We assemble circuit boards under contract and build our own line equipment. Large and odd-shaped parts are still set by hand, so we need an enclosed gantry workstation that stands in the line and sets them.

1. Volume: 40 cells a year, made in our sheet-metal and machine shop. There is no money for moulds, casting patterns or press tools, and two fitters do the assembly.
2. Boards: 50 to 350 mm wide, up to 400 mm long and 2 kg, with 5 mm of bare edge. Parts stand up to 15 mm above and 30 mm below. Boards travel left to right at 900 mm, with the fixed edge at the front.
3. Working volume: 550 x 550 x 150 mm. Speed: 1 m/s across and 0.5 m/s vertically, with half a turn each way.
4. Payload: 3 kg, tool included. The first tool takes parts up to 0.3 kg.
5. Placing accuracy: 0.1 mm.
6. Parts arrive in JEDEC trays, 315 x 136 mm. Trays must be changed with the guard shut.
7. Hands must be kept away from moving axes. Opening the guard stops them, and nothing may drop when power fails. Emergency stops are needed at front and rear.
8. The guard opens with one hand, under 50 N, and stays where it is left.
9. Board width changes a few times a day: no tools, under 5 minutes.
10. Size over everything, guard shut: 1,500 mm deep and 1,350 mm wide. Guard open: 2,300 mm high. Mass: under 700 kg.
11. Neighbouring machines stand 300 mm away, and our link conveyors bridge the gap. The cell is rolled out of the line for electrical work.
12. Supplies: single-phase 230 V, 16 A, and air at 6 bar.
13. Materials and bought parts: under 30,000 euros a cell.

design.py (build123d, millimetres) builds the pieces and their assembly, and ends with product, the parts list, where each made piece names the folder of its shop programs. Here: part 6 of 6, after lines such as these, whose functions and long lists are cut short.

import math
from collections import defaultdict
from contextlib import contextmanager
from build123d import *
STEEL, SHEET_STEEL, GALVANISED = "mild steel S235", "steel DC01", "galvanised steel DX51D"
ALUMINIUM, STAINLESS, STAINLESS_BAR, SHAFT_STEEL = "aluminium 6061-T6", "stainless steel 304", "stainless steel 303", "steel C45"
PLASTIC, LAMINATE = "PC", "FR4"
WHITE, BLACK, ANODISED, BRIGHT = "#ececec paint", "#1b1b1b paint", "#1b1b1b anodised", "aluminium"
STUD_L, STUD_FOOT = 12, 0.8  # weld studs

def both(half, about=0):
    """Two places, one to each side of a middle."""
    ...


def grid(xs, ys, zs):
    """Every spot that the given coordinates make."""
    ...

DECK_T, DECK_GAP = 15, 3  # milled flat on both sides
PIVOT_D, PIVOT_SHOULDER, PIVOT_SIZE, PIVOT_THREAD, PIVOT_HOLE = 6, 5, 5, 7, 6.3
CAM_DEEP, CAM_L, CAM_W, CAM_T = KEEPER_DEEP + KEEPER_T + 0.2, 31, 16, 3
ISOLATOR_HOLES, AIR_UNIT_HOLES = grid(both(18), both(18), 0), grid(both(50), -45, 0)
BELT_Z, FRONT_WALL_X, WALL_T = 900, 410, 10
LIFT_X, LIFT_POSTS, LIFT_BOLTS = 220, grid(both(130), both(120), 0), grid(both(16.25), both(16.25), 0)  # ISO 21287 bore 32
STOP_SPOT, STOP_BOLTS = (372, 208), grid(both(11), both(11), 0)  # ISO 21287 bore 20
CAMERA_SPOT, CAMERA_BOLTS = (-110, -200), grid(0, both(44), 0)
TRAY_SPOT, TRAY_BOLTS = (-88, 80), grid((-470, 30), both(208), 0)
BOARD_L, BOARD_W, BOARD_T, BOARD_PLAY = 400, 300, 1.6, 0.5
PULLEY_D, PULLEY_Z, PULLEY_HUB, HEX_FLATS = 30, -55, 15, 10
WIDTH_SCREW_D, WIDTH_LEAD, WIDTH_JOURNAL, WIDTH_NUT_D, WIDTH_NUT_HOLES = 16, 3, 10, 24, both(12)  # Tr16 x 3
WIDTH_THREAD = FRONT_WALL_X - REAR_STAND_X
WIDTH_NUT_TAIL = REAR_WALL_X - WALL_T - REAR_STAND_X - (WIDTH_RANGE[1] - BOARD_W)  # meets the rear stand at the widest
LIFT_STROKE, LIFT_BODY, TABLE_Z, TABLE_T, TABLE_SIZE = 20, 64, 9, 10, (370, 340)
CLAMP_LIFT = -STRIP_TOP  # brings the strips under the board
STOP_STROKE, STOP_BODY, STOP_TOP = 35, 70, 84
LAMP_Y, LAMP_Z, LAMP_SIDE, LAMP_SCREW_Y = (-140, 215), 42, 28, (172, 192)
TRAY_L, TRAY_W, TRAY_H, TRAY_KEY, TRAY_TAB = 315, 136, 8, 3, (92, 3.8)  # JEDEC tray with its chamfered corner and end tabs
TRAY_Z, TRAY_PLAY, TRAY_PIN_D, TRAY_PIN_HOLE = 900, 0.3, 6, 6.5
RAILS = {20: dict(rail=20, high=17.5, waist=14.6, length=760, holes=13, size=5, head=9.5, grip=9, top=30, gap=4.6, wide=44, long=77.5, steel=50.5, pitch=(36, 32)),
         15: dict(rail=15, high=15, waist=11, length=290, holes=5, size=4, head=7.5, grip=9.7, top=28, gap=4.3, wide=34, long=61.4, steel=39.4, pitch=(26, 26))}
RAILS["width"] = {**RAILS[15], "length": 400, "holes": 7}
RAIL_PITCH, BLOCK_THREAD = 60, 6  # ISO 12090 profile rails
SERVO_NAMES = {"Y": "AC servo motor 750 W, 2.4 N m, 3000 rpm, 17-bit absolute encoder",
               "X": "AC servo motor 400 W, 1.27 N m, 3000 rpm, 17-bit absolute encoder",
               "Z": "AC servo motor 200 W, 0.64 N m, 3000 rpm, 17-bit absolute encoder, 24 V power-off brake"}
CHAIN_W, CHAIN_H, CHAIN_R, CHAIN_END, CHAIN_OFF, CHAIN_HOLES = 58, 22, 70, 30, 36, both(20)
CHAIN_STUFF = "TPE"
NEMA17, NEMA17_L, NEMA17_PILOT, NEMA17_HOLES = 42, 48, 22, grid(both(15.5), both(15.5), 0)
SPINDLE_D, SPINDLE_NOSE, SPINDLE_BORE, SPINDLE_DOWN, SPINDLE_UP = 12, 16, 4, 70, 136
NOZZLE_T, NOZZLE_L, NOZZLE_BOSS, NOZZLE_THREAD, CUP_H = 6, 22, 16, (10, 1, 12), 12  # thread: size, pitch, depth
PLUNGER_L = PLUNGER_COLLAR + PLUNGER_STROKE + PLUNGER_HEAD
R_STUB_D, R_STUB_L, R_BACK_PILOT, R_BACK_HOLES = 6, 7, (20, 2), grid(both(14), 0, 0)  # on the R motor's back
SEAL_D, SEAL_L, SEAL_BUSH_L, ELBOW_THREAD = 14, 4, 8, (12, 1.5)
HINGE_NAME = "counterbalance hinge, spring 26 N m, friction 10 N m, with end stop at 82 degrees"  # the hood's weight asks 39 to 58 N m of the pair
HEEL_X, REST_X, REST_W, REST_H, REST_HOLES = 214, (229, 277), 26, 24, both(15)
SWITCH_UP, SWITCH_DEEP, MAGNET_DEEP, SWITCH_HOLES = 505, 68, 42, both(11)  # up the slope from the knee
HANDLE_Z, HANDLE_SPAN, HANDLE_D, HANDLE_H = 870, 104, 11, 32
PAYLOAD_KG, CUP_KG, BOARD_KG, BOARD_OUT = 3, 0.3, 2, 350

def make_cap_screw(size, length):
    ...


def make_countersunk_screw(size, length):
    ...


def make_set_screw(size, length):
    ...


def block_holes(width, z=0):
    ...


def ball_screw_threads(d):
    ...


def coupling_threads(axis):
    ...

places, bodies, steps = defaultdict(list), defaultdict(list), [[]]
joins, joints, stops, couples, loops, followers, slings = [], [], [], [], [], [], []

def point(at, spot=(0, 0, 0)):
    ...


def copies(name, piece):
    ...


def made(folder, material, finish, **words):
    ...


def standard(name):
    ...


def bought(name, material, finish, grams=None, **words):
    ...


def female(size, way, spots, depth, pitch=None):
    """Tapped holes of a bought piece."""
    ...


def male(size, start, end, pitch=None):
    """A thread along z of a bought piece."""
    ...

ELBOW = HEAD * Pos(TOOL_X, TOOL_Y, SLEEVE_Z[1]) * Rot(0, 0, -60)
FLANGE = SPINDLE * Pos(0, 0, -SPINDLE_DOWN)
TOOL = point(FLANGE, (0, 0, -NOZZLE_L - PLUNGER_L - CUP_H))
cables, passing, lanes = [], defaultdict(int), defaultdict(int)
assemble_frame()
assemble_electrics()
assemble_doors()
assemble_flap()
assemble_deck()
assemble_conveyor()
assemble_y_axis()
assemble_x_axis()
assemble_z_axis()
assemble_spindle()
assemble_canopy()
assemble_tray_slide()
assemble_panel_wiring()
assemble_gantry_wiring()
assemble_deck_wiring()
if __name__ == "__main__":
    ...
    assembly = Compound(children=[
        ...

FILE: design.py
        *copies("Cap screw M8x25", make_cap_screw(8, 25)),  # Cap screw M8x25
        *copies("Cap screw M8x65", make_cap_screw(8, 65)),  # Cap screw M8x65
        *copies("Cap screw M10x25", make_cap_screw(10, 25)),  # Cap screw M10x25
        *copies("Countersunk screw M4x10", make_countersunk_screw(4, 10)),  # Countersunk screw M4x10
        *copies("Countersunk screw M4x20", make_countersunk_screw(4, 20)),  # Countersunk screw M4x20
        *copies("Countersunk screw M5x25", make_countersunk_screw(5, 25)),  # Countersunk screw M5x25
        *copies("Countersunk screw M5x35", make_countersunk_screw(5, 35)),  # Countersunk screw M5x35
        *copies("Countersunk screw M10x30", make_countersunk_screw(10, 30)),  # Countersunk screw M10x30
        *copies("Set screw M3x4", make_set_screw(3, 4)),  # Set screw M3x4
        *copies("Set screw M4x6", make_set_screw(4, 6)),  # Set screw M4x6
        *copies("Set screw M4x8", make_set_screw(4, 8)),  # Set screw M4x8
        *copies("Set screw M5x6", make_set_screw(5, 6)),  # Set screw M5x6
        *copies("Set screw M5x8", make_set_screw(5, 8)),  # Set screw M5x8
    ])

    product = {
        "name": "Enclosed gantry automation workstation",
        "yearly": 40,
        "pieces": {
            "Flange nut M4": bought("flange nut M4, DIN 6923", "steel", "black steel", threads=female(4, "-Z", [(0, 0, 0)], 4.5)),
            "Lock nut M4": standard("ISO10511 M4"),
            "Lock nut M5": standard("ISO7040 M5"),
            "Clinch nut": standard("CLINCH M4"),
            "Weld stud": bought("large-flange weld stud M4 x 12", "mild steel", "steel", threads=male(4, STUD_FOOT, STUD_L)),
            "Dowel": standard("ISO2338 6x20"),
            "Diamond pin": bought("diamond dowel pin 6 x 20, shank p6, head 5.98, hardened and ground", "bearing steel", "ground steel"),
            "Bearing 686 outer": standard("BEARING 686"),
            "Bearing 686 inner": standard("BEARING 686"),
            "Bearing 708 outer": bought("angular contact ball bearing 708, sealed", "bearing steel", "ground steel"),
            "Bearing 708 inner": bought("angular contact ball bearing 708, sealed", "bearing steel", "ground steel"),
            "Bearing 6001 outer": standard("BEARING 6001"),
            "Bearing 6001 inner": standard("BEARING 6001"),
            "Bearing 6002 outer": standard("BEARING 6002"),
            "Bearing 6002 inner": standard("BEARING 6002"),
            "Bearing 6802 outer": standard("BEARING 6802"),
            "Bearing 6802 inner": standard("BEARING 6802"),
            "Bearing 6900 outer": standard("BEARING 6900"),
            "Bearing 6900 inner": standard("BEARING 6900"),
            "Bearing 7002 outer": bought("angular contact ball bearing 7002, sealed", "bearing steel", "ground steel"),
            "Bearing 7002 inner": bought("angular contact ball bearing 7002, sealed", "bearing steel", "ground steel"),
            "Circlip 15": bought("spiral retaining ring 15 without lugs, for a DIN 471 groove", "spring steel", "black steel", flexible=True),
            "Left bottom rail": made("left_bottom_rail", STEEL, WHITE),
            "Left top rail": made("left_top_rail", STEEL, WHITE),
            "Front bottom rail": made("front_bottom_rail", STEEL, WHITE),
            "Front top rail": made("front_top_rail", STEEL, WHITE),
            "Right bottom rail": made("right_bottom_rail", STEEL, WHITE),
            "Right top rail": made("right_top_rail", STEEL, WHITE),
            "Rear bottom rail": made("rear_bottom_rail", STEEL, WHITE),
            "Rear top rail": made("rear_top_rail", STEEL, WHITE),
            "Frame post": made("frame_post", STEEL, WHITE),
            "Centre post": made("centre_post", STEEL, WHITE),
            "Mullion": made("mullion", STEEL, WHITE),
            "Lock keeper": made("lock_keeper", STEEL, WHITE),
            "Deck bearer": made("deck_bearer", STEEL, WHITE),
            "Deck pad": made("deck_pad", STEEL, WHITE),
            "Caster pad": made("caster_pad", STEEL, WHITE),
            "Caster plate": made("caster_plate", STEEL, BLACK),
            "Caster": bought("levelling caster 80F, 500 kg", "die-cast aluminium", BLACK, 1500),
            "Caster star wheel": bought("levelling caster 80F, 500 kg", "nylon", "white plastic", 40),
            "Floor": made("floor", SHEET_STEEL, WHITE),
            "Bay wall": made("bay_wall", SHEET_STEEL, WHITE),
            "Service panel": made("service_panel", SHEET_STEEL, WHITE),
            "Keyboard panel": made("keyboard_panel", SHEET_STEEL, WHITE),
            "Flap lug": made("flap_lug", STEEL, WHITE),
            "Keyboard flap": made("keyboard_flap", SHEET_STEEL, WHITE),
            "Flap ear": made("flap_ear", SHEET_STEEL, WHITE),
            "Keyboard": bought("USB keyboard with touch pad, 5 V", "ABS", "black plastic", 450),
            "Side door": made("side_door", SHEET_STEEL, WHITE),
            "End door": made("end_door", SHEET_STEEL, WHITE),
            "Bay door": made("bay_door", SHEET_STEEL, WHITE),
            "Green pull": bought("snap-in flush pull 96 x 30 with key lock, green", "ABS", "#217c5d plastic"),
            "Green lock": bought("snap-in flush pull 96 x 30 with key lock, green", "zinc", "#217c5d paint", threads=male(5, -CAM_DEEP - CAM_T, -CAM_DEEP - CAM_T - 8)),
            "Black pull": bought("snap-in flush pull 96 x 30 with key lock, black", "ABS", "#1b1b1b plastic"),
            "Black lock": bought("snap-in flush pull 96 x 30 with key lock, black", "zinc", "#1b1b1b paint", threads=male(5, -CAM_DEEP - CAM_T, -CAM_DEEP - CAM_T - 8)),
            "White pull": bought("snap-in flush pull 96 x 30, white", "ABS", "#ececec plastic"),
            "Lock cam": bought("straight cam 31 for a 6 mm square", "steel", "zinc steel"),
            "Catch": bought("magnetic catch, 4 kg", "PA6 and ferrite", "black plastic", 25),
            "Flap catch": bought("magnetic catch, 1.5 kg", "PA6 and ferrite", "black plastic", 20),
            "Pivot screw": bought("shoulder screw 6 x 5, M5, 12.9", "steel", "black steel", threads=male(PIVOT_SIZE, -PIVOT_SHOULDER, -PIVOT_SHOULDER - PIVOT_THREAD)),
            "Pivot washer": bought("nylon spacer 6.3 x 12 x 3", "nylon", "white plastic"),
            "Wave washer": bought("wave washer 6.4 x 12 x 0.15, free height 0.8, 45 N at 0.5", "spring steel", "blackened steel"),
            "Flap buffer": bought("urethane bumper 14 x 10 on a steel sleeve", "urethane and steel", "black plastic", 4),
            "Deck": made("deck", STEEL, "nickel"),
            "Deck grommet": bought("snap-in cable bush 50", "rubber", "black rubber"),
            "Backplate": made("backplate", GALVANISED, "zinc steel"),
            "Backplate grommet": bought("snap-in cable bush 80", "rubber", "black rubber"),
            "Braking resistor": bought("braking resistor 50 ohm, 100 W, with thermal switch", "aluminium", BRIGHT, 330),
            "Y drive": bought("servo drive 230 V, 750 W, 4.8 A, 14.4 A peak, EtherCAT, 24 V logic, safe torque off, dynamic brake", "ABS and aluminium", "#2c2f33 plastic", 1500),
            "X drive": bought("servo drive 230 V, 400 W, 2.8 A, 8.4 A peak, EtherCAT, 24 V logic, safe torque off, dynamic brake", "ABS and aluminium", "#2c2f33 plastic", 1000),
            "Z drive": bought("servo drive 230 V, 200 W, 1.6 A, 4.8 A peak, EtherCAT, 24 V logic, safe torque off, dynamic brake", "ABS and aluminium", "#2c2f33 plastic", 950),
            "R drive": bought("closed-loop stepper drive 24 V, 3 A, EtherCAT, separate logic supply, safe torque off", "aluminium", BLACK, 280),
            "Belt drive": bought("stepper drive 24 V, 4.2 A, EtherCAT, separate logic supply, safe torque off", "aluminium", BLACK, 280),
            "Light controller": bought("LED light controller 24 V, two channels", "aluminium", BLACK, 350),
            "Power supply": bought("power supply 230 V to 24 V, 350 W, 14.6 A, fused", "aluminium", BRIGHT, 900),
            "Mains filter": bought("mains filter 250 V, 16 A", "tinned steel", "zinc steel", 400),
            "DIN rail": bought("top-hat rail 35 x 7.5, 900 long", "galvanised steel", "zinc steel"),
            "Contactor": bought("contactor 18 A, coil 24 V, with mirror contacts", "PA6", "#d0d0d0 plastic", 480),
            "Safety relay": bought("configurable safety relay 24 V, four two-channel inputs, manual reset, instant and delayed outputs", "PA6", "#e0b818 plastic", 320),
            "IO module": bought("EtherCAT module 24 V, 32 inputs and 32 outputs", "PA6", "#70747a plastic", 420),
            "Terminal row": bought("row of 24 terminal blocks 2.5 mm2, with fuses and earth", "PA6", "#9a9a9a plastic", 260),
            "Breaker": bought("circuit breaker C16 with 30 mA residual-current trip, type F, 230 V, two poles", "PA6", "#ececec plastic", 330),
            "Wire duct": bought("slotted wiring duct 70 x 70", "PVC", "#8c9094 plastic"),
            "Output board": made("output_board", LAMINATE, "#14702c plastic"),
            "Standoff": standard("STANDOFF M3x12"),
            "Computer": bought("fanless industrial computer with motion card, 24 V 60 W", "aluminium", "#b4b6b8 paint", 3200),
            "Fan": bought("fan 120 x 25, 24 V 4 W", "PBT", "black plastic", 160),
            "Fan guard": bought("finger guard with filter mat for a 120 fan", "ABS", "#303030 plastic"),
            "Isolator": bought("main switch 25 A, 230 V, two poles", "PA6", "#303030 plastic", 130, threads=female(4, "-Z", ISOLATOR_HOLES, 12)),
            "Isolator knob": bought("lockable knob for the main switch", "PA6", "#c0281e plastic"),
            "Gland": bought("cable gland M20 with strain relief", "PA6", "black plastic", threads=male(20, -9, 0, 1.5)),
            "Gland nut": bought("gland locknut M20 x 1.5", "PA6", "black plastic", threads=female(20, "-Z", [(0, 0, 0)], 6, 1.5)),
            "Bay grommet": bought("snap-in cable bush 40", "rubber", "black rubber"),
            "Hose grommet": bought("snap-in cable bush 20", "rubber", "black rubber"),
            "Line socket": bought("keyed panel socket 22 mm, 14 pins, 24 V, for the handshake with the next machine", "PA6", "black plastic", 20, threads=male(22, -14, 0, 1)),
            "Air unit": bought("air filter and regulator G1/4, 6 bar, with gauge, pressure switch and 24 V dump valve", "aluminium", "#b4b6b8 paint", 620),
            "Front wall": made("front_wall", ALUMINIUM, "#5d3f3f anodised"),
            "Rear wall": made("rear_wall", ALUMINIUM, "#5d3f3f anodised"),
            "Width rail": bought("profile rail and carriage 15, standard, 400 long, 11.4 kN", "bearing steel", "#303236 paint", 580),
            "Width block": bought("profile rail and carriage 15, standard, 400 long, 11.4 kN", "bearing steel", "#303236 paint", 180,
                                  threads=female(4, "+Z", block_holes(15, RAILS[15]["top"]), BLOCK_THREAD + 1)),
            "Wall foot": made("wall_foot", ALUMINIUM, BRIGHT),
            "Edge guide": made("edge_guide", STAINLESS, "#3a3a3a ptfe"),
            "Clamp lip": made("clamp_lip", STAINLESS, "stainless steel"),
            "Belt rail": made("belt_rail", ALUMINIUM, "#4a3030 anodised"),
            "Edge belt": bought("antistatic flat belt 8 x 1.5, endless", "urethane rubber", "#1f6b2a rubber", 32, flexible=True),
            "Idler": bought("flanged idler 20 x 8 on shielded ball bearings", "aluminium", BLACK, 10),
            "Idler hub": bought("flanged idler 20 x 8 on shielded ball bearings", "steel", "steel", 5),
            "Keeper": bought("large washer ISO7093 M4, 12 x 1", "steel", "zinc steel"),
            "Drive pulley": made("drive_pulley", STAINLESS_BAR, "stainless steel"),
            "Hexagon shaft": made("hexagon_shaft", SHAFT_STEEL, "blackened steel"),
            "Motor pulley": bought("timing pulley HTD 3M, 24 teeth, bore 8", "aluminium", BRIGHT, threads=female(3, "+Y", [(0, 9, 15.5)], 5)),
            "Link pulley": bought("timing pulley HTD 3M, 24 teeth, bore 10", "aluminium", BRIGHT, threads=female(3, "+Y", [(0, 9, 15.5)], 4)),
            "Motor belt": bought("timing belt HTD 3M, 9 wide, 270 long", "rubber", "black rubber", 6, flexible=True),
            "Link belt": bought("timing belt HTD 3M, 6 wide, 1212 long", "rubber", "black rubber", 17, flexible=True),
            "Tensioner": made("tensioner", SHEET_STEEL, BLACK),
            "Belt motor": bought("NEMA 23 stepper motor 56 x 56, 1.2 N m, 2.8 A", "laminated steel", "#16180c paint", 480),
            "Belt motor rotor": bought("NEMA 23 stepper motor 56 x 56, 1.2 N m, 2.8 A", "steel", "ground steel", 220),
            "Belt guard": made("belt_guard", ALUMINIUM, "#5e81a1 anodised"),
            "Motor plate": made("motor_plate", STEEL, "#5e81a1 paint"),
            "Belt cover": made("belt_cover", SHEET_STEEL, "#5e81a1 paint"),
            "Front stand": made("front_stand", ALUMINIUM, BRIGHT),
            "Rear stand": made("rear_stand", ALUMINIUM, BRIGHT),
            "Handwheel screw": bought("lead screw and nut Tr16 x 3, long end", "steel C45", "bright steel", threads=male(WIDTH_SCREW_D, 0, WIDTH_THREAD, WIDTH_LEAD)),
            "Handwheel nut": bought("lead screw and nut Tr16 x 3, long end", "bronze", "bronze", threads=female(WIDTH_SCREW_D, "+Z", [(0, 0, WALL_T)], WALL_T + WIDTH_NUT_TAIL, WIDTH_LEAD)),
            "Link screw": bought("lead screw and nut Tr16 x 3, short end", "steel C45", "bright steel", threads=male(WIDTH_SCREW_D, 0, WIDTH_THREAD, WIDTH_LEAD)),
            "Link nut": bought("lead screw and nut Tr16 x 3, short end", "bronze", "bronze", threads=female(WIDTH_SCREW_D, "+Z", [(0, 0, WALL_T)], WALL_T + WIDTH_NUT_TAIL, WIDTH_LEAD)),
            "Stop collar": bought("shaft collar 16, DIN 705", "steel", "black steel", threads=female(5, "+Y", [(0, 14, 6)], 6)),
            "Handwheel": bought("disc handwheel 80 with revolving handle, bore 10", "aluminium", BLACK, threads=female(5, "+Y", [(0, 11, 7)], 6)),
            "Clamp strip": made("clamp_strip", STAINLESS, "stainless steel"),
            "Strip screw": bought("shoulder screw 6 x 16, M5, ISO 7379", "steel", "black steel", threads=male(5, -16, -25.5)),
            "Strip spacer": bought("spacer sleeve 6.1 x 12, cut to 14.2", "bronze", "bronze"),
            "Lift table": made("lift_table", ALUMINIUM, "#2a2a2a anodised"),
            "Support pin": made("support_pin", STAINLESS_BAR, "stainless steel"),
            "Lift post": bought("hardened and ground shaft 16 x 100, tapped M8", "bearing steel", "chrome", threads=female(8, "+Z", [(0, 0, 0)], 16)),
            "Ball bush": bought("linear ball bush 16 x 28 x 70, double length, flanged", "bearing steel", "ground steel"),
            "Lift cylinder": bought("compact air cylinder 32 x 20 with two switches", "aluminium", BRIGHT, 280, threads=female(6, "+Z", [(x, y, LIFT_BODY) for x, y, _ in LIFT_BOLTS], 14)),
            "Lift rod": bought("compact air cylinder 32 x 20 with two switches", "stainless steel", "stainless steel", 80, threads=female(8, "+Z", [(0, 0, LIFT_BODY + DECK_T + TABLE_Z)], 16)),
            "Stop cylinder": bought("stopper cylinder 20 x 35, rod 12, with two switches", "aluminium", BRIGHT, 200, threads=female(5, "-Z", STOP_BOLTS, 12)),
            "Stop rod": bought("stopper cylinder 20 x 35, rod 12, with two switches", "stainless steel", "stainless steel", 70),
            "Stop cap": bought("urethane sleeve 12 x 16 x 10, Shore A 90", "urethane rubber", "black rubber"),
            "Board sensor": bought("diffuse photoelectric sensor 24 V, PNP", "PBT", "black plastic", 20),
            "Valve": bought("solenoid valve 5/2, M5, 24 V 2.5 W, with exhaust throttles and silencers", "aluminium", "#39a1a2 paint", 110),
            "Air tank": bought("air reservoir 0.15 l, 10 bar", "aluminium", "#1c7a17 paint", 220),
            "Lamp bracket": made("lamp_bracket", STEEL, BLACK),
            "Bar light": bought("LED bar light 24 V 12 W", "aluminium", BLACK, 380, threads=female(5, "-X", grid(0, LAMP_SCREW_Y, 0), 10)),
            "Part camera": bought("GigE camera with lens and ring light, 24 V 8 W", "aluminium", BLACK, 520),
            "Tray stand": made("tray_stand", SHEET_STEEL, WHITE),
            "Tray guide": made("tray_guide", ALUMINIUM, "#2a2a2a anodised"),
            "Tray magnet": bought("pot magnet 12 x 5 with M4 stud, 20 N", "steel and neodymium", "zinc steel", threads=male(4, -9, 0)),
            "Tray slide": made("tray_slide", GALVANISED, "zinc steel"),
            "Tray pin": bought("self-clinching tapered pilot pin 6 x 12, knurled head", "stainless steel", "stainless steel"),
            "Parts tray": bought("JEDEC tray with parts", "PS", "black plastic", 250, prop=True),
            "Workpiece": bought("circuit board 400 x 300 in work", "FR4", "#14702c plastic", 450, prop=True),
            "Rail 20": bought("profile rail and carriage 20, standard, 760 long, 17.8 kN", "bearing steel", "#303236 paint", 1680),
            "Block 20": bought("profile rail and carriage 20, standard, 760 long, 17.8 kN", "bearing steel", "#303236 paint", 300,
                               threads=female(5, "+Z", block_holes(20, RAILS[20]["top"]), BLOCK_THREAD + 1)),
            "Rail 15": bought("profile rail and carriage 15, standard, 290 long, 11.4 kN", "bearing steel", "#303236 paint", 420),
            "Block 15": bought("profile rail and carriage 15, standard, 290 long, 11.4 kN", "bearing steel", "#303236 paint", 180,
                               threads=female(4, "+Z", block_holes(15, RAILS[15]["top"]), BLOCK_THREAD + 1)),
            "Bumper 20": bought("cellular urethane ring buffer 22 x 40 x 22 on a steel washer, 30 J in 13 mm", "urethane and steel", "black plastic", 25),
            "Bumper 15": bought("urethane bumper 14 x 16 on a steel sleeve, Shore A 90", "urethane and steel", "black plastic", 5),
            "Ball screw 20": bought("ball screw and nut 20 x 20, thread 680 long, 11.1 kN", "bearing steel", "bright steel", 1635, threads=ball_screw_threads(20)),
            "Ball nut 20": bought("ball screw and nut 20 x 20, thread 680 long, 11.1 kN", "bearing steel", "grey steel", 382, threads=female(20, "-Z", [(0, 0, 0)], 47, 20)),
            "Ball screw 12": bought("ball screw and nut 12 x 10, thread 225 long, 3.9 kN", "bearing steel", "bright steel", 204, threads=ball_screw_threads(12)),
            "Ball nut 12": bought("ball screw and nut 12 x 10, thread 225 long, 3.9 kN", "bearing steel", "grey steel", 140, threads=female(12, "-Z", [(0, 0, 0)], 40, 10)),
            "Circlip 6": bought("external circlip 6, DIN 471", "spring steel", "black steel", flexible=True),
            "Locknut 20": bought("bearing locknut M15 x 1", "steel", "black steel", threads=female(15, "-Z", [(0, 0, 0)], 11, 1)),
            "Locknut 12": bought("bearing locknut M8 x 1", "steel", "black steel", threads=female(8, "-Z", [(0, 0, 0)], 9, 1)),
            "Retainer 20": made("retainer_20", STEEL, "blackened steel"),
            "Retainer 12": made("retainer_12", STEEL, "blackened steel"),
            "Y drive mount": made("y_drive_mount", ALUMINIUM, ANODISED),
            "X drive mount": made("x_drive_mount", ALUMINIUM, ANODISED),
            "Z drive mount": made("z_drive_mount", ALUMINIUM, ANODISED),
            "Float housing 20": made("float_housing_20", ALUMINIUM, ANODISED),
            "Float housing 12": made("float_housing_12", ALUMINIUM, ANODISED),
            "Nut housing": made("nut_housing", ALUMINIUM, ANODISED),
            "Y coupling": bought("disc coupling with clamp hubs 36 x 44, bores 12 and 19, 8 N m", "aluminium", BRIGHT, threads=coupling_threads("Y")),
            "X coupling": bought("disc coupling with clamp hubs 36 x 44, bores 12 and 14, 8 N m", "aluminium", BRIGHT, threads=coupling_threads("X")),
            "Z coupling": bought("disc coupling with clamp hubs 30 x 34, bores 6 and 14, 3 N m", "aluminium", BRIGHT, threads=coupling_threads("Z")),
            "Y servo": bought(SERVO_NAMES["Y"], "aluminium and laminated steel", BLACK, 1650),
            "Y servo rotor": bought(SERVO_NAMES["Y"], "steel", "ground steel", 550),
            "Y servo encoder": bought(SERVO_NAMES["Y"], "PBT", "#303030 plastic", 100),
            "X servo": bought(SERVO_NAMES["X"], "aluminium and laminated steel", BLACK, 850),
            "X servo rotor": bought(SERVO_NAMES["X"], "steel", "ground steel", 280),
            "X servo encoder": bought(SERVO_NAMES["X"], "PBT", "#303030 plastic", 70),
            "Z servo": bought(SERVO_NAMES["Z"], "aluminium and laminated steel", BRIGHT, 1000),
            "Z servo rotor": bought(SERVO_NAMES["Z"], "steel", "ground steel", 230),
            "Z servo encoder": bought(SERVO_NAMES["Z"], "PBT", "#c8c8c8 plastic", 70),
            "Axis sensor": bought("flat inductive sensor 24 V, PNP, 8 mm on any metal", "PBT", "black plastic", 12),
            "Z sensor": bought("flat inductive sensor 24 V, PNP, 5 mm, sensing at its side", "PBT", "black plastic", 12),
            "Post foot": made("post_foot", STEEL, WHITE),
            "Post tube": made("post_tube", STEEL, WHITE),
            "Post cap": made("post_cap", STEEL, WHITE),
            "Left Y beam": made("left_y_beam", STEEL, "#67657a paint"),
            "Right Y beam": made("right_y_beam", STEEL, "#67657a paint"),
            "Y beam plug": bought("ribbed tube plug 80 x 60", "LDPE", "#67657a plastic"),
            "X beam plug": bought("ribbed tube plug 120 x 100", "LDPE", "black plastic"),
            "Left saddle": made("left_saddle", ALUMINIUM, ANODISED),
            "Right saddle": made("right_saddle", ALUMINIUM, ANODISED),
            "X beam": made("x_beam", ALUMINIUM, BRIGHT),
            "Chain tray": made("chain_tray", SHEET_STEEL, BLACK),
            "Y chain": bought("cable chain 50 x 16, R70, for Y", CHAIN_STUFF, "black plastic", 340),
            "X chain": bought("cable chain 50 x 16, R70, for X", CHAIN_STUFF, "black plastic", 340),
            "Chain end": bought("end bracket for cable chain 50 x 16, with tie comb and M4 inserts", "PA6", "black plastic", threads=female(4, "-Z", grid(CHAIN_END / 2, CHAIN_HOLES, 0), 5)),
            "Y chain arm": made("y_chain_arm", SHEET_STEEL, BLACK),
            "X chain arm": made("x_chain_arm", SHEET_STEEL, BLACK),
            "Cable duct": bought("cable trunking 58 x 58 with floor flange", "PVC", "#b4b6b8 plastic"),
            "Carriage": made("carriage", ALUMINIUM, ANODISED),
            "Z base": made("z_base", ALUMINIUM, ANODISED),
            "Slider": made("slider", ALUMINIUM, "#2a2a2a anodised"),
            "Z nut bracket": made("z_nut_bracket", ALUMINIUM, ANODISED),
            "Spindle housing": made("spindle_housing", ALUMINIUM, BRIGHT),
            "Spindle": made("spindle", STAINLESS_BAR, "stainless steel"),
            "Spindle spacer": made("spindle_spacer", STAINLESS, "stainless steel"),
            "Spindle locknut": bought("bearing locknut M12 x 1", "steel", "black steel", threads=female(SPINDLE_D, "-Z", [(0, 0, 0)], 8, 1)),
            "Tool flange": made("tool_flange", ALUMINIUM, ANODISED),
            "Nozzle": made("nozzle", ALUMINIUM, ANODISED),
            "Plunger case": bought("spring plunger for a suction cup, M10 x 1, non-rotating, 5 mm stroke, 3 to 5 N", "brass", "nickel",
                                   threads=male(NOZZLE_THREAD[0], 0, NOZZLE_THREAD[2] - 2, NOZZLE_THREAD[1])),
            "Plunger stem": bought("spring plunger for a suction cup, M10 x 1, non-rotating, 5 mm stroke, 3 to 5 N", "stainless steel", "stainless steel",
                                   threads=female(5, "-Z", [(0, 0, -PLUNGER_L)], 4.8)),
            "Tool dowel": standard("ISO2338 4x12"),
            "Tool seal": standard("ORING 6x1.5"),
            "Spindle seal": standard("ORING 6.5x1"),
            "Cup": bought("vacuum suction cup 20 mm, flat, nitrile, M5 male, 11 N", "brass and nitrile", "black rubber", 4, threads=male(5, 0, 4.5)),
            "R coupling": made("r_coupling", ALUMINIUM, BRIGHT),
            "R motor plate": made("r_motor_plate", ALUMINIUM, ANODISED),
            "R motor": bought("NEMA 17 hollow-shaft stepper motor with absolute encoder, 0.55 N m, 2 A", "laminated steel", "#16180c paint", 290,
                              threads=female(3, "-Z", NEMA17_HOLES, 5) + female(3, "+Z", [(x, y, NEMA17_L) for x, y, _ in R_BACK_HOLES], 9)),
            "R motor rotor": bought("NEMA 17 hollow-shaft stepper motor with absolute encoder, 0.55 N m, 2 A", "steel", "ground steel", 100),
            "Swivel cap": made("swivel_cap", ALUMINIUM, ANODISED),
            "Swivel seal": bought("rotary shaft seal 6 x 14 x 4, NBR", "rubber NBR", "black rubber"),
            "Feed tube": made("feed_tube", STAINLESS, "stainless steel"),
            "Sleeve": made("sleeve", ALUMINIUM, "#a0a0a0 anodised"),
            "Sleeve seal": bought("pneumatic rod seal 8 x 14 x 4, NBR", "rubber NBR", "black rubber"),
            "Seal bush": bought("sintered bush 8 x 14 x 8, ISO 2795", "bronze", "bronze"),
            "Elbow": bought("push-in elbow M12 x 1.5 with sealing ring, for 6 mm hose", "brass", "nickel", threads=male(ELBOW_THREAD[0], -7, 0, ELBOW_THREAD[1])),
            "Sleeve arm": made("sleeve_arm", ALUMINIUM, ANODISED),
            "Head camera": bought("GigE camera with lens and ring light, 24 V 5 W", "aluminium", BLACK, 290),
            "Junction box": bought("junction box with plugs, 24 V", "ABS", "#303030 plastic", 160),
            "Ejector": bought("vacuum ejector with 24 V suction and blow-off valves, check valve, filter and vacuum sensor", "PBT", "#303030 plastic", 110),
            "Bow": made("bow", STEEL, WHITE),
            "Left wall": made("left_wall", SHEET_STEEL, WHITE),
            "Right wall": made("right_wall", SHEET_STEEL, WHITE),
            "Wall rib": made("wall_rib", SHEET_STEEL, WHITE),
            "Pillar": made("pillar", SHEET_STEEL, WHITE),
            "Column": made("column", SHEET_STEEL, WHITE),
            "Roof": made("roof", SHEET_STEEL, WHITE),
            "Hinge bar": made("hinge_bar", STEEL, WHITE),
            "Pillar rim": made("pillar_rim", SHEET_STEEL, WHITE),
            "Column rim": made("column_rim", SHEET_STEEL, WHITE),
            "Canopy foot": made("canopy_foot", SHEET_STEEL, WHITE),
            "Left pane": made("left_pane", PLASTIC, "#097d56 plastic"),
            "Right pane": made("right_pane", PLASTIC, "#097d56 plastic"),
            "Hood pane": made("hood_pane", PLASTIC, "#0087b9 plastic"),
            "Hatch": made("hatch", SHEET_STEEL, WHITE),
            "Weld nut": bought("flange weld nut M5, ISO 21670", "mild steel", "steel", threads=female(5, "-Z", [(0, 0, 0)], 5)),
            "Hood rest": bought("buffer block 48 x 26 x 24 with two M4 inserts", "urethane and brass", "black plastic", 35, threads=female(4, "-Z", grid(REST_HOLES, 0, 0), 10)),
            "Hood buffer": standard("FOOT 20x10"),
            "Hood switch": bought("coded magnetic safety switch 24 V, two channels, with M4 inserts", "PBT", "black plastic", 40, threads=female(4, "-Z", grid(SWITCH_HOLES, 0, 0), 8)),
            "Switch magnet": bought("coded magnet for the safety switch, with M4 inserts", "PBT", "black plastic", 15, threads=female(4, "-Z", grid(SWITCH_HOLES, 0, 0), 8)),
            "Touch panel": bought("rear-mount touch panel 5.7 inch, 24 V 8 W", "ABS and glass", "#e4e4e4 plastic", 520),
            "Push button": bought("push button 22 mm, 24 V, one contact", "PA6", "black plastic", 35, threads=male(22, -14, 0, 1)),
            "Stop button": bought("emergency stop button 22 mm, 24 V, two break contacts", "PA6", "#c0281e plastic", 55, threads=male(22, -14, 0, 1)),
            "Button nut": bought("panel nut M22 x 1", "PA6", "black plastic", threads=female(22, "-Z", [(0, 0, 0)], 6, 1)),
            "Service socket": bought("snap-in well with a USB service socket, 5 V", "ABS", "#f8f8f8 plastic"),
            "Hood": made("hood", SHEET_STEEL, WHITE),
            "Hood plate": made("hood_plate", STEEL, WHITE),
            "Hood rim": made("hood_rim", SHEET_STEEL, WHITE),
            "Hood heel": made("hood_heel", SHEET_STEEL, WHITE),
            "Pull strap": bought("webbing strap 25 x 2, 375 long, with two eyelets", "nylon", "black plastic"),
            "Handle": bought("bow handle, 104 centres, M6", "aluminium", "#10141c paint", threads=female(6, "-Z", grid(both(HANDLE_SPAN / 2), 0, 0), 12)),
            "Left fixed leaf": bought(HINGE_NAME, "steel", BLACK, 950),
            "Right fixed leaf": bought(HINGE_NAME, "steel", BLACK, 950),
            "Moving leaf": bought(HINGE_NAME, "steel", BLACK, 240),
            "Button screw M3x6": standard("ISO7380 M3x6"),
            "Button screw M3x20": standard("ISO7380 M3x20"),
            "Button screw M4x6": standard("ISO7380 M4x6"),
            "Button screw M4x8": standard("ISO7380 M4x8"),
            "Button screw M4x10": standard("ISO7380 M4x10"),
            "Button screw M4x12": standard("ISO7380 M4x12"),
            "Button screw M4x16": standard("ISO7380 M4x16"),
            "Button screw M4x35": standard("ISO7380 M4x35"),
            "Button screw M5x10": standard("ISO7380 M5x10"),
            "Button screw M5x12": standard("ISO7380 M5x12"),
            "Button screw M5x16": standard("ISO7380 M5x16"),
            "Button screw M5x20": standard("ISO7380 M5x20"),
            "Button screw M6x12": standard("ISO7380 M6x12"),
            "Button screw M8x16": standard("ISO7380 M8x16"),
            "Cap screw M3x10": standard("ISO4762 M3x10"),
            "Cap screw M3x14": standard("ISO4762 M3x14"),
            "Cap screw M3x16": standard("ISO4762 M3x16"),
            "Cap screw M4x8": standard("ISO4762 M4x8"),
            "Cap screw M4x10": standard("ISO4762 M4x10"),
            "Cap screw M4x12": standard("ISO4762 M4x12"),
            "Cap screw M4x16": standard("ISO4762 M4x16"),
            "Cap screw M4x20": standard("ISO4762 M4x20"),
            "Cap screw M4x25": standard("ISO4762 M4x25"),
            "Cap screw M4x35": standard("ISO4762 M4x35"),
            "Cap screw M5x10": standard("ISO4762 M5x10"),
            "Cap screw M5x12": standard("ISO4762 M5x12"),
            "Cap screw M5x16": standard("ISO4762 M5x16"),
            "Cap screw M5x20": standard("ISO4762 M5x20"),
            "Cap screw M5x25": standard("ISO4762 M5x25"),
            "Cap screw M5x35": standard("ISO4762 M5x35"),
            "Cap screw M5x40": standard("ISO4762 M5x40"),
            "Cap screw M5x50": standard("ISO4762 M5x50"),
            "Cap screw M6x16": standard("ISO4762 M6x16"),
            "Cap screw M6x20": standard("ISO4762 M6x20"),
            "Cap screw M6x25": standard("ISO4762 M6x25"),
            "Cap screw M6x30": standard("ISO4762 M6x30"),
            "Cap screw M8x20": standard("ISO4762 M8x20"),
            "Cap screw M8x25": standard("ISO4762 M8x25"),
            "Cap screw M8x65": standard("ISO4762 M8x65"),
            "Cap screw M10x25": standard("ISO4762 M10x25"),
            "Countersunk screw M4x10": standard("ISO10642 M4x10"),
            "Countersunk screw M4x20": standard("ISO10642 M4x20"),
            "Countersunk screw M5x25": standard("ISO10642 M5x25"),
            "Countersunk screw M5x35": standard("ISO10642 M5x35"),
            "Countersunk screw M10x30": standard("ISO10642 M10x30"),
            "Set screw M3x4": standard("ISO4026 M3x4"),
            "Set screw M4x6": standard("ISO4026 M4x6"),
            "Set screw M4x8": standard("ISO4026 M4x8"),
            "Set screw M5x6": standard("ISO4026 M5x6"),
            "Set screw M5x8": standard("ISO4026 M5x8"),
        },
        "bodies": bodies,
        "joins": joins,
        "joints": joints,
        "stops": stops,
        "couples": couples,
        "loops": loops,
        "followers": followers,
        "slings": slings,
        "order": steps[0],
        "drives": [
            {"joint": "Y", "by": ["Y servo-1", "Y servo rotor-1"], "rated": 680, "peak": 2000, "speed": 1000},
            {"joint": "X", "by": ["X servo-1", "X servo rotor-1"], "rated": 360, "peak": 1080, "speed": 1000},
            {"joint": "Z", "by": ["Z servo-1", "Z servo rotor-1"], "rated": 360, "peak": 1080, "speed": 500, "brake": True},
            {"joint": "R", "by": ["R motor-1", "R motor rotor-1"], "rated": 0.3, "peak": 0.55, "speed": 720},
            {"joint": "belts", "by": ["Belt motor-1", "Belt motor rotor-1"], "rated": 0.8, "peak": 1.2, "speed": 1720},
            {"joint": "lift", "by": ["Lift cylinder-1", "Lift rod-1"], "rated": 400, "peak": 480, "speed": 100},
            {"joint": "board stop", "by": ["Stop cylinder-1", "Stop rod-1"], "rated": 150, "peak": 188, "speed": 200}],

        # The flange carries 3 kg of tool and part. The nozzle drawn is the one for circuit parts: its 11 N cup takes 0.3 kg, twice over and at 0.8 g.
        "tools": [{"on": "Tool flange-1", "at": point(FLANGE), "payload_kg": PAYLOAD_KG}, {"on": "Cup-1", "at": TOOL, "payload_kg": CUP_KG}],
        # Supply rails
        #   230 V 16 A: gland > main switch > breaker C16 > filter > 24 V supply, and > two contactors in series > the three servo drives.
        #     The supply's earth core ends on its own stud beside the gland; backplate, canopy, hood and doors are bonded from studs of their own.
        #     All mains terminals are finger-safe or covered, as the partition beside the unlocked bay ends short of the deck.
        #   24 V 14.6 A: supply > fused terminals > computer 2.5 A, IO module and sensors 1 A, safety relay and coils 0.5 A, output board 1 A,
        #     lights 1 A, fans 0.4 A, cameras and touch panel 0.9 A, the logic of all five drives 1.5 A, which is never switched off,
        #     and through the contactors > the power stages of the R drive 2 A and the belt drive 2.8 A.
        #   5 V: the computer's USB, for keyboard and socket. Cameras and touch panel take their supply through the cable that carries their data.
        #   Air 6 bar: air unit > reservoir > lift and stop valves > cylinders, and > Y chain > X chain > ejector > sleeve > swivel cap > spindle > cup.
        # Motors, brake and encoders
        #   Y servo 4.8 A (14.4 peak) and encoder: Y drive, 4 x 1.5 and encoder cable through the rear grommet; the resistor takes its braking energy.
        #   X servo 2.8 A (8.4 peak) and encoder: X drive, 4 x 0.75 and encoder cable through the Y chain.
        #   Z servo 1.6 A (4.8 peak) and encoder: Z drive, 6 x 0.5 and encoder cable through both chains; two of the cores release the brake, 0.3 A,
        #     from channel 1 of the output board, which the drive's own brake output switches.
        #   R motor 2 A and encoder: R drive, terminals, head cable through both chains, junction box, hanging loop. Belt motor 2.8 A: belt drive, 4 x 0.5.
        # Sensors, valves and controls
        #   Nine axis sensors, three board sensors, four cylinder switches, pressure switch, vacuum sensor, four buttons, two line sockets: the IO module.
        #   Lift, stop, suction, dump and blow-off valves: channels 2 to 6 of the output board, switched by the IO module. Lights: light controller.
        #   Cameras, touch panel, keyboard and the EtherCAT line (IO module, five drives): computer. Fans: terminals.
        #   Stop buttons on column and rear wall, hood switch, the resistor's thermal switch and the reset button: each its own cable to the safety relay.
        #     Its instant output tells the IO module, and makes the drives brake: Y stops from 1 m/s in 0.03 s and 14 mm. It also unpowers the output
        #     board, so the Z brake closes and the air is dumped; the ejector's check valve keeps the part on the cup. After 0.05 s the relay takes the
        #     torque off all five drives (IEC 60204-1, stop category 1), and the dynamic brakes short the three servos.
        #     The hood does all of that. A stop button or the thermal switch also opens the contactors.
        "cables": cables,
        "carries": [{"on": ["Workpiece-1"], "newtons": 10 * BOARD_KG}],
        "show": [{"move": {"board stop": STOP_STROKE, "Z": 80}, "seconds": 0.4},
                 {"move": {"belts": -720, "Y": TRAY_SPOT[0] - TOOL[0], "X": TRAY_SPOT[1] - TOOL[1]}, "seconds": 0.9},
                 {"move": {"lift": CLAMP_LIFT, "Z": TRAY_Z + TRAY_H + 6 - TOOL[2]}, "seconds": 0.5},
                 {"move": {"Z": 50}, "seconds": 0.4},
                 {"move": {"Y": CAMERA_SPOT[0] - TOOL[0], "X": CAMERA_SPOT[1] - TOOL[1]}, "seconds": 0.8},
                 {"move": {"R": 90}, "light": True, "seconds": 0.4},
                 {"move": {"Y": 130, "X": -330, "R": -90}, "seconds": 0.9},
                 {"move": {"Z": BELT_Z + BOARD_T + 6 - TOOL[2]}, "seconds": 0.4},
                 {"move": {"Z": 80, "lift": 0, "board stop": 0}, "seconds": 0.5},
                 {"move": {"Y": 0, "X": 0, "R": 0, "board": BOARD_OUT, "belts": -720 - round(math.degrees(2 * BOARD_OUT / PULLEY_D))}, "seconds": 0.8},
                 {"move": {"Z": 0}, "seconds": 0.3}],
        "spec": {"grams": 630000, "volts": 230, "watts": 2000, "mates": [["Motor plate-1", "NEMA 23"], ["R motor plate-1", "NEMA 17"]],
                 "flows": [{"of": "air", "bar": 0.8, "in": point(ELBOW, (-14, 0, 12)), "out": [*TOOL[:2], TOOL[2] + 1], "bore": 2}]},
    }
